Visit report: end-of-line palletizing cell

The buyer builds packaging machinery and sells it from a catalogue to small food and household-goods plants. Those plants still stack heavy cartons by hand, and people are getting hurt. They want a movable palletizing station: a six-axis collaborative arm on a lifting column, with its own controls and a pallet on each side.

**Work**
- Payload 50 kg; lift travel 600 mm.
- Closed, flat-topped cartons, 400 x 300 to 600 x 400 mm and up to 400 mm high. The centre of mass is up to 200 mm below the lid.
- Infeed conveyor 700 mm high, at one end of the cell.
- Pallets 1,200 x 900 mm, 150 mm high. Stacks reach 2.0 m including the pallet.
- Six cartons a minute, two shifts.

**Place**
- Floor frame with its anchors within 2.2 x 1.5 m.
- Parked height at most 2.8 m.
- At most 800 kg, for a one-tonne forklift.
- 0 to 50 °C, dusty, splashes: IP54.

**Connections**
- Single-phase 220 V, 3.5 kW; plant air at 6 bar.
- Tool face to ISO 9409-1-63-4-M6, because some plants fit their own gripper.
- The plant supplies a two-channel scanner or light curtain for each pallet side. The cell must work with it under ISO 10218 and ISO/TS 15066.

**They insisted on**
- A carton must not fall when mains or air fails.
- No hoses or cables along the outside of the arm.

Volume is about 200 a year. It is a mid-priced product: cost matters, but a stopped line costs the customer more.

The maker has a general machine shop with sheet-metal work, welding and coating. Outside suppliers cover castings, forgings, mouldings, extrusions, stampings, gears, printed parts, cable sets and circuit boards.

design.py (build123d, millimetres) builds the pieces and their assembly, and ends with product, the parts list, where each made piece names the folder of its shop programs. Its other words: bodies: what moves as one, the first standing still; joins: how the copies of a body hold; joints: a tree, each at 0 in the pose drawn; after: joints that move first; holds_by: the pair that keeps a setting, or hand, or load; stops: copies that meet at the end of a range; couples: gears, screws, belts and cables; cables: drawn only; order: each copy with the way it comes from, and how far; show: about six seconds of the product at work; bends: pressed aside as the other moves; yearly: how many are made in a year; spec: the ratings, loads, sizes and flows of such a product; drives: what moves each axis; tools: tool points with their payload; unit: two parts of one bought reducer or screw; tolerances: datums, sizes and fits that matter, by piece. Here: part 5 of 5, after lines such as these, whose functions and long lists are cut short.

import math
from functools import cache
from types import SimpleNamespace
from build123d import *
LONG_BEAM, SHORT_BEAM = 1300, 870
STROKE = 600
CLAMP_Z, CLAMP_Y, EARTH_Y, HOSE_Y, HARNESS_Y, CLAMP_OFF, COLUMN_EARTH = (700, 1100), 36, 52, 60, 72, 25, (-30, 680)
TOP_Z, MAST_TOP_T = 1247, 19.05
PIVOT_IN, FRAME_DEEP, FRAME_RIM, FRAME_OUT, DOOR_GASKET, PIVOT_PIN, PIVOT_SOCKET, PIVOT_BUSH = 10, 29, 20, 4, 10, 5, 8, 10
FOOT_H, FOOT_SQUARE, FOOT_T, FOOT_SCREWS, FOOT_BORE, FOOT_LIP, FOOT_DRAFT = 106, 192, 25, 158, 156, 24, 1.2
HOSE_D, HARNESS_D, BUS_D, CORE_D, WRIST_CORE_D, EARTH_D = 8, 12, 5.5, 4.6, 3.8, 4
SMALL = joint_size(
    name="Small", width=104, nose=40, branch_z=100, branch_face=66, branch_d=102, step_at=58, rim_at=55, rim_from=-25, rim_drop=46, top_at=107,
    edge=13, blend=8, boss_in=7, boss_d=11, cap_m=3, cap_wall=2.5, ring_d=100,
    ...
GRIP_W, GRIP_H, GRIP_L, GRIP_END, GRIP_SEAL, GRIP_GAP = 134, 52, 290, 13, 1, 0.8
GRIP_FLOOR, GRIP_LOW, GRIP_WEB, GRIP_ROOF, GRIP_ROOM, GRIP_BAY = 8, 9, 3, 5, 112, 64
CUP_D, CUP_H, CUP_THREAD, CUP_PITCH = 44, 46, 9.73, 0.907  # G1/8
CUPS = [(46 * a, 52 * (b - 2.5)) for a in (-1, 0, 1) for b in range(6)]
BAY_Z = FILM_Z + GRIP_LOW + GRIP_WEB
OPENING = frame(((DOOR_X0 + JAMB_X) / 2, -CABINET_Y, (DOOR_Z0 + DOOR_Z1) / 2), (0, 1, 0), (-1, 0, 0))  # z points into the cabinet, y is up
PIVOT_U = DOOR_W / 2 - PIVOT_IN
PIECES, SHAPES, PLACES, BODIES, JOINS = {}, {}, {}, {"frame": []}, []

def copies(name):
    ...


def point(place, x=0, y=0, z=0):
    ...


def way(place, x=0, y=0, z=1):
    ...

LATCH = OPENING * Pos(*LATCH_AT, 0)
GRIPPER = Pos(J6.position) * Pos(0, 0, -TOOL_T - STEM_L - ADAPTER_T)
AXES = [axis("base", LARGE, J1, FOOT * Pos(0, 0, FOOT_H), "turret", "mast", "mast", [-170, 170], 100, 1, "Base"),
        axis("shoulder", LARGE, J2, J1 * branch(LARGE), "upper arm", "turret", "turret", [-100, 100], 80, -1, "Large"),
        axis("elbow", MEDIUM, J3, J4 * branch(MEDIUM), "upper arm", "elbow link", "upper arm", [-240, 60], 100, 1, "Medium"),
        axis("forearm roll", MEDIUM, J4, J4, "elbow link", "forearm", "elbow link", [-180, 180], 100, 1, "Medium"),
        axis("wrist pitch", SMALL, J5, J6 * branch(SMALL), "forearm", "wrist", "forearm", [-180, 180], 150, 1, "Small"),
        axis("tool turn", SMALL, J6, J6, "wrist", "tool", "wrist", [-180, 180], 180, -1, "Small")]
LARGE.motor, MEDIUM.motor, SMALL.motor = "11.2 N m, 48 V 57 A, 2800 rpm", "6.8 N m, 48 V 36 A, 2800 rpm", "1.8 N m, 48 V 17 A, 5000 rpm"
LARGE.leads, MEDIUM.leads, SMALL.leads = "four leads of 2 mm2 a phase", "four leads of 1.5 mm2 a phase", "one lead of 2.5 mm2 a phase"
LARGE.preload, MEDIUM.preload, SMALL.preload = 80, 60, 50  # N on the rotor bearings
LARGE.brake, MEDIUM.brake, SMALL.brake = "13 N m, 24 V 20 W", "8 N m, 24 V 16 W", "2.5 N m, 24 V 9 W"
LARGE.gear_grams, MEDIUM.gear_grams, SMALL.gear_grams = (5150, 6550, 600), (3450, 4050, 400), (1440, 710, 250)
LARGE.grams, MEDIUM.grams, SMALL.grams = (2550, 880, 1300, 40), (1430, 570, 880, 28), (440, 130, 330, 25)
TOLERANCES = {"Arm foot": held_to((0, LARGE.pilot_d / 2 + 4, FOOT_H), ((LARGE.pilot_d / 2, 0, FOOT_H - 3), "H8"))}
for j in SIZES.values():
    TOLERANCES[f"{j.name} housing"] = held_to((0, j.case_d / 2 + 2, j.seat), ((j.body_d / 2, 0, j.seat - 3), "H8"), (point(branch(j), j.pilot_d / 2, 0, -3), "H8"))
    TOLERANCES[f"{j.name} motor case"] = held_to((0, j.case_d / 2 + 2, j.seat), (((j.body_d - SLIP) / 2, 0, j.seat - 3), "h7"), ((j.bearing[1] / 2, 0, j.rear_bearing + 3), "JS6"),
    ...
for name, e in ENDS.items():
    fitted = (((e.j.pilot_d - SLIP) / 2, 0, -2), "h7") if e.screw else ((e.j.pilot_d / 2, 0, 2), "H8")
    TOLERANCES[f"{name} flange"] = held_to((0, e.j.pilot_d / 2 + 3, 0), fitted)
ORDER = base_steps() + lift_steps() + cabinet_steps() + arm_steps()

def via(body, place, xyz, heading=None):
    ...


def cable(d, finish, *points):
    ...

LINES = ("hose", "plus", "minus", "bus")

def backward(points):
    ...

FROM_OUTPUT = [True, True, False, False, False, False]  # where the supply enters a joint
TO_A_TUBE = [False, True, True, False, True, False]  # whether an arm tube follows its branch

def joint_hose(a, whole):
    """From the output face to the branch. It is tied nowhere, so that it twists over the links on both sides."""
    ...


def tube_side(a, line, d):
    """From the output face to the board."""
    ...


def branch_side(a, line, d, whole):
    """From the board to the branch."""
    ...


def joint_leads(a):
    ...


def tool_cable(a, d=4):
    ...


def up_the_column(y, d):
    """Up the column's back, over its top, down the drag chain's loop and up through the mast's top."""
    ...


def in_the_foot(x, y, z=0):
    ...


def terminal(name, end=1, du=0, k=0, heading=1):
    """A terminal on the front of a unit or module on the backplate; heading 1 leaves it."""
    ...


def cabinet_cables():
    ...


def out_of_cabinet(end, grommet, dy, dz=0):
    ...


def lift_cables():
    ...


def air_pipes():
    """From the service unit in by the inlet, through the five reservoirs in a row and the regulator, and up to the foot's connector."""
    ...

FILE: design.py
def arm_cables():
    face = -FOOT_SQUARE / 2
    hose = in_the_foot(face - 20, -6) + in_the_foot(-45, -6)
    # Up to the foot's connector, cores and bus run in one sheath
    cables = [cable(HARNESS_D, "black rubber", *out_of_cabinet(terminal("Terminal row", -1, -25), 1, -2, 2), *up_the_column(HARNESS_Y, 7), *in_the_foot(face - 52, 5), *in_the_foot(face - 20, 5))]
    lines = {line: in_the_foot(face - 20, y, z) + in_the_foot(-45, y, z) for line, y, z in (("plus", 3, -4), ("minus", 8, -2), ("bus", 4, 4))}
    for a, inward, whole in zip(AXES, FROM_OUTPUT, TO_A_TUBE):
        hose += joint_hose(a, whole) if inward else backward(joint_hose(a, whole))
        for line, finish in zip(LINES[1:], ("red rubber", "blue rubber", "grey rubber")):
            before, after = (BUS_D if line == "bus" else WRIST_CORE_D if thin else CORE_D for thin in (a is AXES[-1], a.j is SMALL))
            cables += [cable(before, finish, *lines[line], *(tube_side(a, line, before) if inward else backward(branch_side(a, line, before, whole))))]
            lines[line] = branch_side(a, line, after, whole) if inward else backward(tube_side(a, line, after))
        cables += joint_leads(a)
    hose += [via("tool", GRIPPER, (0, 0, z), (0, 0, -1)) for z in (60, 12 - GRIP_ROOF)]
    return [*cables, tool_cable(AXES[-1]), cable(HOSE_D, "blue rubber", *hose)]


CABLES = cabinet_cables() + lift_cables() + air_pipes() + arm_cables()


if __name__ == "__main__":
    assembly = Compound(children=[
        *copies("Long beam"),  # Long beam
        *copies("Short beam"),  # Short beam
        *copies("Beam cap"),  # Beam cap
        *copies("Weld nut"),  # Weld nut
        *copies("Floor plate"),  # Floor plate
        *copies("Girder"),  # Girder
        *copies("Fork pocket"),  # Fork pocket
        *copies("Column seat"),  # Column seat
        *copies("Deck"),  # Deck
        *copies("Deck end"),  # Deck end
        *copies("Bracket pad"),  # Bracket pad
        *copies("Levelling foot"),  # Levelling foot
        *copies("Pallet sensor"),  # Pallet sensor
        *copies("Cap screw M4x12"),  # Cap screw M4x12
        *copies("Pallet guide"),  # Pallet guide
        *copies("Button screw M6x12"),  # Button screw M6x12
        *copies("Floor bracket"),  # Floor bracket
        *copies("Washer M12"),  # Washer M12
        *copies("Cap screw M12x25"),  # Cap screw M12x25
        *copies("Column sole"),  # Column sole
        *copies("Column"),  # Column
        *copies("Rail pad"),  # Rail pad
        *copies("Lift cylinder"),  # Lift cylinder
        *copies("Lift rod"),  # Lift rod
        *copies("Countersunk screw M8x35"),  # Countersunk screw M8x35
        *copies("Rod coupling"),  # Rod coupling
        *copies("Profile rail"),  # Profile rail
        *copies("Cap screw M8x25"),  # Cap screw M8x25
        *copies("Lift limit sensor"),  # Lift limit sensor
        *copies("Fixed chain end"),  # Fixed chain end
        *copies("Cap screw M6x12"),  # Cap screw M6x12
        *copies("Cable clamp"),  # Cable clamp
        *copies("Earth stud"),  # Earth stud
        *copies("Cable clip"),  # Cable clip
        *copies("Cap screw M12x45"),  # Cap screw M12x45
        *copies("Lift buffer"),  # Lift buffer
        *copies("Near mast half"),  # Near mast half
        *copies("Far mast half"),  # Far mast half
        *copies("Block plate"),  # Block plate
        *copies("Mast rib"),  # Mast rib
        *copies("Mast top"),  # Mast top
        *copies("Moving chain end"),  # Moving chain end
        *copies("Cap screw M6x16, nylon patch"),  # Cap screw M6x16, nylon patch
        *copies("Rail carriage"),  # Rail carriage
        *copies("Carriage shim"),  # Carriage shim
        *copies("Carriage plate"),  # Carriage plate
        *copies("Cap screw M8x45, nylon patch"),  # Cap screw M8x45, nylon patch
        *copies("Cap screw M12x30, nylon patch"),  # Cap screw M12x30, nylon patch
        *copies("Cap screw M8x35, nylon patch"),  # Cap screw M8x35, nylon patch
        *copies("Cabinet floor"),  # Cabinet floor
        *copies("Back wall"),  # Back wall
        *copies("Far side"),  # Far side
        *copies("Door side"),  # Door side
        *copies("End panel"),  # End panel
        *copies("Door frame"),  # Door frame
        *copies("Top panel"),  # Top panel
        *copies("Pivot socket"),  # Pivot socket
        *copies("Clinch nut"),  # Clinch nut
        *copies("Hatch gasket"),  # Hatch gasket
        *copies("Cover stud"),  # Cover stud
        *copies("Hatch"),  # Hatch
        *copies("Cap screw M5x8"),  # Cap screw M5x8
        *copies("Filter fan"),  # Filter fan
        *copies("Cap screw M4x6, nylon patch"),  # Cap screw M4x6, nylon patch
        *copies("Exhaust filter"),  # Exhaust filter
        *copies("Grommet"),  # Grommet
        *copies("Resistor spacer"),  # Resistor spacer
        *copies("Button screw M4x8"),  # Button screw M4x8
        *copies("Braking resistor"),  # Braking resistor
        *copies("Cap screw M4x16"),  # Cap screw M4x16
        *copies("Drive buffer"),  # Drive buffer
        *copies("Touchscreen"),  # Touchscreen
        *copies("Nut M4"),  # Nut M4
        *copies("Stop button"),  # Stop button
        *copies("Panel nut M22"),  # Panel nut M22
        *copies("Push button"),  # Push button
        *copies("Signal lamp"),  # Signal lamp
        *copies("Horn"),  # Horn
        *copies("Enabling switch"),  # Enabling switch
        *copies("Main isolator"),  # Main isolator
        *copies("Mains inlet"),  # Mains inlet
        *copies("Panel nut M20"),  # Panel nut M20
        *copies("Guard socket"),  # Guard socket
        *copies("Panel nut M16"),  # Panel nut M16
        *copies("Backplate spacer"),  # Backplate spacer
        *copies("Button screw M6x8, nylon patch"),  # Button screw M6x8, nylon patch
        *copies("Mounting rail"),  # Mounting rail
        *copies("Terminal rail"),  # Terminal rail
        *copies("Backplate"),  # Backplate
        *copies("Drive supply"),  # Drive supply
        *copies("Robot controller"),  # Robot controller
        *copies("Lift drive"),  # Lift drive
        *copies("Lift braking resistor"),  # Lift braking resistor
        *copies("Mains filter"),  # Mains filter
        *copies("Button screw M4x6, nylon patch"),  # Button screw M4x6, nylon patch
        *copies("Circuit breaker"),  # Circuit breaker
        *copies("Contactor"),  # Contactor
        *copies("Safety controller"),  # Safety controller
        *copies("Arm breaker"),  # Arm breaker
        *copies("Control supply"),  # Control supply
        *copies("Logic supply"),  # Logic supply
        *copies("Logic buffer"),  # Logic buffer
        *copies("Fuse terminal"),  # Fuse terminal
        *copies("Terminal row"),  # Terminal row
        *copies("Cap screw M6x8, nylon patch"),  # Cap screw M6x8, nylon patch
        *copies("Near cover"),  # Near cover
        *copies("Far cover"),  # Far cover
        *copies("Cover end"),  # Cover end
        *copies("Cover strap"),  # Cover strap
        *copies("Cover earth stud"),  # Cover earth stud
        *copies("Cover pull"),  # Cover pull
        *copies("Air inlet"),  # Air inlet
        *copies("Air inlet nut"),  # Air inlet nut
        *copies("Air reservoir"),  # Air reservoir
        *copies("Air regulator"),  # Air regulator
        *copies("Air service unit"),  # Air service unit
        *copies("Door gasket"),  # Door gasket
        *copies("Door"),  # Door
        *copies("Latch case"),  # Latch case
        *copies("Latch cam"),  # Latch cam
        *copies("Pivot bush"),  # Pivot bush
        *copies("Pivot pin"),  # Pivot pin
        *copies("Door earth stud"),  # Door earth stud
        *copies("Dowel 8x28"),  # Dowel 8x28
        *copies("Arm seat"),  # Arm seat
        *copies("Arm foot"),  # Arm foot
        *copies("Cap screw M16x35, nylon patch"),  # Cap screw M16x35, nylon patch
        *copies("Foot connector"),  # Foot connector
        *copies("Cap screw M4x12, nylon patch"),  # Cap screw M4x12, nylon patch
        *copies("Cable box"),  # Cable box
        *copies("Cap screw M6x12, nylon patch"),  # Cap screw M6x12, nylon patch
        *copies("Large motor case"),  # Large motor case
        *copies("Large stator"),  # Large stator
        *copies("Large rotor shaft"),  # Large rotor shaft
        *copies("Large rotor"),  # Large rotor
        *copies("Large bearing inner ring"),  # Large bearing inner ring
        *copies("Large bearing outer ring"),  # Large bearing outer ring
        *copies("Large wave washer"),  # Large wave washer
        *copies("Large bearing shield"),  # Large bearing shield
        *copies("Key 4x20"),  # Key 4x20
        *copies("Base reducer input"),  # Base reducer input
        *copies("Base reducer output"),  # Base reducer output
        *copies("Base reducer carrier"),  # Base reducer carrier
        *copies("Large brake body"),  # Large brake body
        *copies("Large brake disc"),  # Large brake disc
        *copies("Large cable tube"),  # Large cable tube
        *copies("Large lead grommet"),  # Large lead grommet
        *copies("Cap screw M4x20, nylon patch"),  # Cap screw M4x20, nylon patch
        *copies("Cap screw M4x30, nylon patch"),  # Cap screw M4x30, nylon patch
        *copies("Large tube steady"),  # Large tube steady
        *copies("Encoder reader"),  # Encoder reader
        *copies("Large encoder bearing inner ring"),  # Large encoder bearing inner ring
        *copies("Large encoder bearing outer ring"),  # Large encoder bearing outer ring
        *copies("Large motor encoder disc"),  # Large motor encoder disc
        *copies("Large output encoder disc"),  # Large output encoder disc
        *copies("Lead grommet"),  # Lead grommet
        *copies("Set screw M3x3, nylon patch"),  # Set screw M3x3, nylon patch
        *copies("Cap screw M3x30, nylon patch"),  # Cap screw M3x30, nylon patch
        *copies("Large cable guide"),  # Large cable guide
        *copies("Cap screw M3x8, nylon patch"),  # Cap screw M3x8, nylon patch
        *copies("Cap screw M6x30, nylon patch"),  # Cap screw M6x30, nylon patch
        *copies("Large housing"),  # Large housing
        *copies("Large shaft seal"),  # Large shaft seal
        *copies("Spring pin 8x40"),  # Spring pin 8x40
        *copies("Washer M8"),  # Washer M8
        *copies("Large reducer input"),  # Large reducer input
        *copies("Large reducer output"),  # Large reducer output
        *copies("Large reducer carrier"),  # Large reducer carrier
        *copies("Shoulder flange"),  # Shoulder flange
        *copies("Shoulder collar"),  # Shoulder collar
        *copies("Dowel 5x12"),  # Dowel 5x12
        *copies("Cap screw M6x20, nylon patch"),  # Cap screw M6x20, nylon patch
        *copies("Elbow flange"),  # Elbow flange
        *copies("Elbow collar"),  # Elbow collar
        *copies("Upper tube"),  # Upper tube
        *copies("Countersunk screw M5x20, nylon patch"),  # Countersunk screw M5x20, nylon patch
        *copies("Medium housing"),  # Medium housing
        *copies("Medium shaft seal"),  # Medium shaft seal
        *copies("Medium motor case"),  # Medium motor case
        *copies("Medium stator"),  # Medium stator
        *copies("Medium rotor shaft"),  # Medium rotor shaft
        *copies("Medium rotor"),  # Medium rotor
        *copies("Medium bearing inner ring"),  # Medium bearing inner ring
        *copies("Medium bearing outer ring"),  # Medium bearing outer ring
        *copies("Medium wave washer"),  # Medium wave washer
        *copies("Medium bearing shield"),  # Medium bearing shield
        *copies("Medium reducer input"),  # Medium reducer input
        *copies("Medium reducer output"),  # Medium reducer output
        *copies("Medium reducer carrier"),  # Medium reducer carrier
        *copies("Medium brake body"),  # Medium brake body
        *copies("Medium brake disc"),  # Medium brake disc
        *copies("Medium cable tube"),  # Medium cable tube
        *copies("Medium tube steady"),  # Medium tube steady
        *copies("Medium encoder bearing inner ring"),  # Medium encoder bearing inner ring
        *copies("Medium encoder bearing outer ring"),  # Medium encoder bearing outer ring
        *copies("Medium motor encoder disc"),  # Medium motor encoder disc
        *copies("Medium output encoder disc"),  # Medium output encoder disc
        *copies("Medium cable guide"),  # Medium cable guide
        *copies("Cap screw M8x40, nylon patch"),  # Cap screw M8x40, nylon patch
        *copies("Forearm flange"),  # Forearm flange
        *copies("Forearm collar"),  # Forearm collar
        *copies("Wrist flange"),  # Wrist flange
        *copies("Wrist collar"),  # Wrist collar
        *copies("Cap screw M4x16, nylon patch"),  # Cap screw M4x16, nylon patch
        *copies("Forearm tube"),  # Forearm tube
        *copies("Small housing"),  # Small housing
        *copies("Small shaft seal"),  # Small shaft seal
        *copies("Small motor case"),  # Small motor case
        *copies("Small stator"),  # Small stator
        *copies("Small rotor shaft"),  # Small rotor shaft
        *copies("Small rotor"),  # Small rotor
        *copies("Small bearing inner ring"),  # Small bearing inner ring
        *copies("Small bearing outer ring"),  # Small bearing outer ring
        *copies("Small wave washer"),  # Small wave washer
        *copies("Small bearing shield"),  # Small bearing shield
        *copies("Key 3x14"),  # Key 3x14
        *copies("Small reducer input"),  # Small reducer input
        *copies("Small reducer output"),  # Small reducer output
        *copies("Small reducer carrier"),  # Small reducer carrier
        *copies("Small brake body"),  # Small brake body
        *copies("Small brake disc"),  # Small brake disc
        *copies("Small cable tube"),  # Small cable tube
        *copies("Cap screw M3x12, nylon patch"),  # Cap screw M3x12, nylon patch
        *copies("Cap screw M3x25, nylon patch"),  # Cap screw M3x25, nylon patch
        *copies("Small tube steady"),  # Small tube steady
        *copies("Small encoder bearing inner ring"),  # Small encoder bearing inner ring
        *copies("Small encoder bearing outer ring"),  # Small encoder bearing outer ring
        *copies("Small motor encoder disc"),  # Small motor encoder disc
        *copies("Small output encoder disc"),  # Small output encoder disc
        *copies("Small cable guide"),  # Small cable guide
        *copies("Spring pin 4x20"),  # Spring pin 4x20
        *copies("Washer M4"),  # Washer M4
        *copies("Cap screw M4x25, nylon patch"),  # Cap screw M4x25, nylon patch
        *copies("Tool flange"),  # Tool flange
        *copies("Large cap gasket"),  # Large cap gasket
        *copies("Large board carrier"),  # Large board carrier
        *copies("Thermal pad"),  # Thermal pad
        *copies("Drive board"),  # Drive board
        *copies("Large cap"),  # Large cap
        *copies("Medium cap gasket"),  # Medium cap gasket
        *copies("Medium board carrier"),  # Medium board carrier
        *copies("Medium cap"),  # Medium cap
        *copies("Small cap gasket"),  # Small cap gasket
        *copies("Small board carrier"),  # Small board carrier
        *copies("Wrist thermal pad"),  # Wrist thermal pad
        *copies("Wrist drive board"),  # Wrist drive board
        *copies("Cap screw M3x6, nylon patch"),  # Cap screw M3x6, nylon patch
        *copies("Cap screw M3x10, nylon patch"),  # Cap screw M3x10, nylon patch
        *copies("Small cap"),  # Small cap
        *copies("Stem flange"),  # Stem flange
        *copies("Stem tube"),  # Stem tube
        *copies("Dowel 6x12"),  # Dowel 6x12
        *copies("Gripper profile"),  # Gripper profile
        *copies("Slot nut"),  # Slot nut
        *copies("Vacuum ejector"),  # Vacuum ejector
        *copies("Port seal"),  # Port seal
        *copies("Valve film"),  # Valve film
        *copies("Gripper insert"),  # Gripper insert
        *copies("Countersunk screw M3x16, nylon patch"),  # Countersunk screw M3x16, nylon patch
        *copies("Countersunk screw M4x12, nylon patch"),  # Countersunk screw M4x12, nylon patch
        *copies("Air swivel"),  # Air swivel
        *copies("End gasket"),  # End gasket
        *copies("End cover"),  # End cover
        *copies("Cap screw M5x20, nylon patch"),  # Cap screw M5x20, nylon patch
        *copies("Exhaust cover"),  # Exhaust cover
        *copies("Adapter plate"),  # Adapter plate
        *copies("Suction cup"),  # Suction cup
    ])

product = {
    "name": "Collaborative palletizing robot cell, 50 kg, with lifting column",
    "yearly": 200,
    "pieces": PIECES,
    "bodies": BODIES,
    "joins": JOINS,
    "joints": [
        {"name": "lift", "type": "slide", "on": "frame", "moves": "mast", "at": [0, 0, TOP_Z], "axis": [0, 0, 1], "range": [0, STROKE]},
        *[{"name": a.name, "type": "hinge", "on": a.on, "moves": a.moves, "at": point(a.at), "axis": list(way(a.at)), "range": a.span} for a in AXES],
        *[{"name": a.name + " motor", "type": "hinge", "on": a.case, "moves": a.name + " rotor", "at": point(a.at, z=a.j.stack_z), "axis": list(way(a.at))} for a in AXES],
        {"name": "door", "type": "hinge", "on": "frame", "moves": "door", "at": point(OPENING, PIVOT_U, 0, PIVOT_IN), "axis": [0, 0, -1], "range": [0, 95],
         "after": {"latch": 90}, "holds_by": "hand"},
        {"name": "latch", "type": "hinge", "on": "door", "moves": "latch", "at": point(LATCH), "axis": [0, 1, 0], "holds_by": ["Latch cam-1", "Latch case-1"]}],
    # The cylinder's few millimetres of overtravel beyond its stroke are left out
    "stops": [{"joint": "lift", "at": at, "between": ["Lift rod-1", "Lift cylinder-1"]} for at in (0, STROKE)],
    "bends": [["Door gasket-1", "Door-1"]],
    "couples": [{"follows": a.name + " motor", "drive": a.name, "ratio": a.ratio * (1 if a.on == a.case else -1), "between": a.gear, "unit": True} for a in AXES],
    "drives": [{"joint": "lift", "by": ["Lift cylinder-1", "Lift rod-1"], "rated": 5000, "peak": 10000, "speed": 100, "brake": True},
               *[{"joint": a.name, "by": a.stator + a.rotor, "rated": a.rated, "peak": a.peak, "speed": a.speed, "brake": True} for a in AXES]],
    "tools": [{"on": "Suction cup-9", "at": point(GRIPPER, z=-GRIP_H - CUP_H), "payload_kg": 50}],  # amid the cups' lips
    "tolerances": TOLERANCES,
    "cables": CABLES,
    "order": ORDER,
    "show": [
        {"move": {"shoulder": 18, "elbow": 42, "wrist pitch": 60}, "seconds": 1.2},
        {"move": {"lift": 450, "shoulder": 0, "elbow": 20, "wrist pitch": 20}, "seconds": 1.2},
        {"move": {"base": 95, "tool turn": -180, "lift": STROKE}, "seconds": 1.4},
        {"move": {"shoulder": 35, "elbow": 30, "wrist pitch": 65, "lift": 200}, "seconds": 1.2},
        {"move": {"shoulder": 5, "elbow": 10, "wrist pitch": 15, "forearm roll": 25}, "seconds": 1},
        {"move": {"lift": 0, "base": 0, "shoulder": 0, "elbow": 0, "forearm roll": 0, "wrist pitch": 0, "tool turn": 0}, "seconds": 1.4}],
    "spec": {"size": [None, LONG_BEAM, 2515], "grams": 705000, "volts": 220, "watts": 3500, "ip": 54, "celsius": [0, 50],
             "flows": [{"of": "air", "bar": 0.7, "in": point(GRIPPER, *CUPS[0], -GRIP_H - 4), "out": point(GRIPPER, z=BAY_Z + 3), "bore": 1.4}]},
}
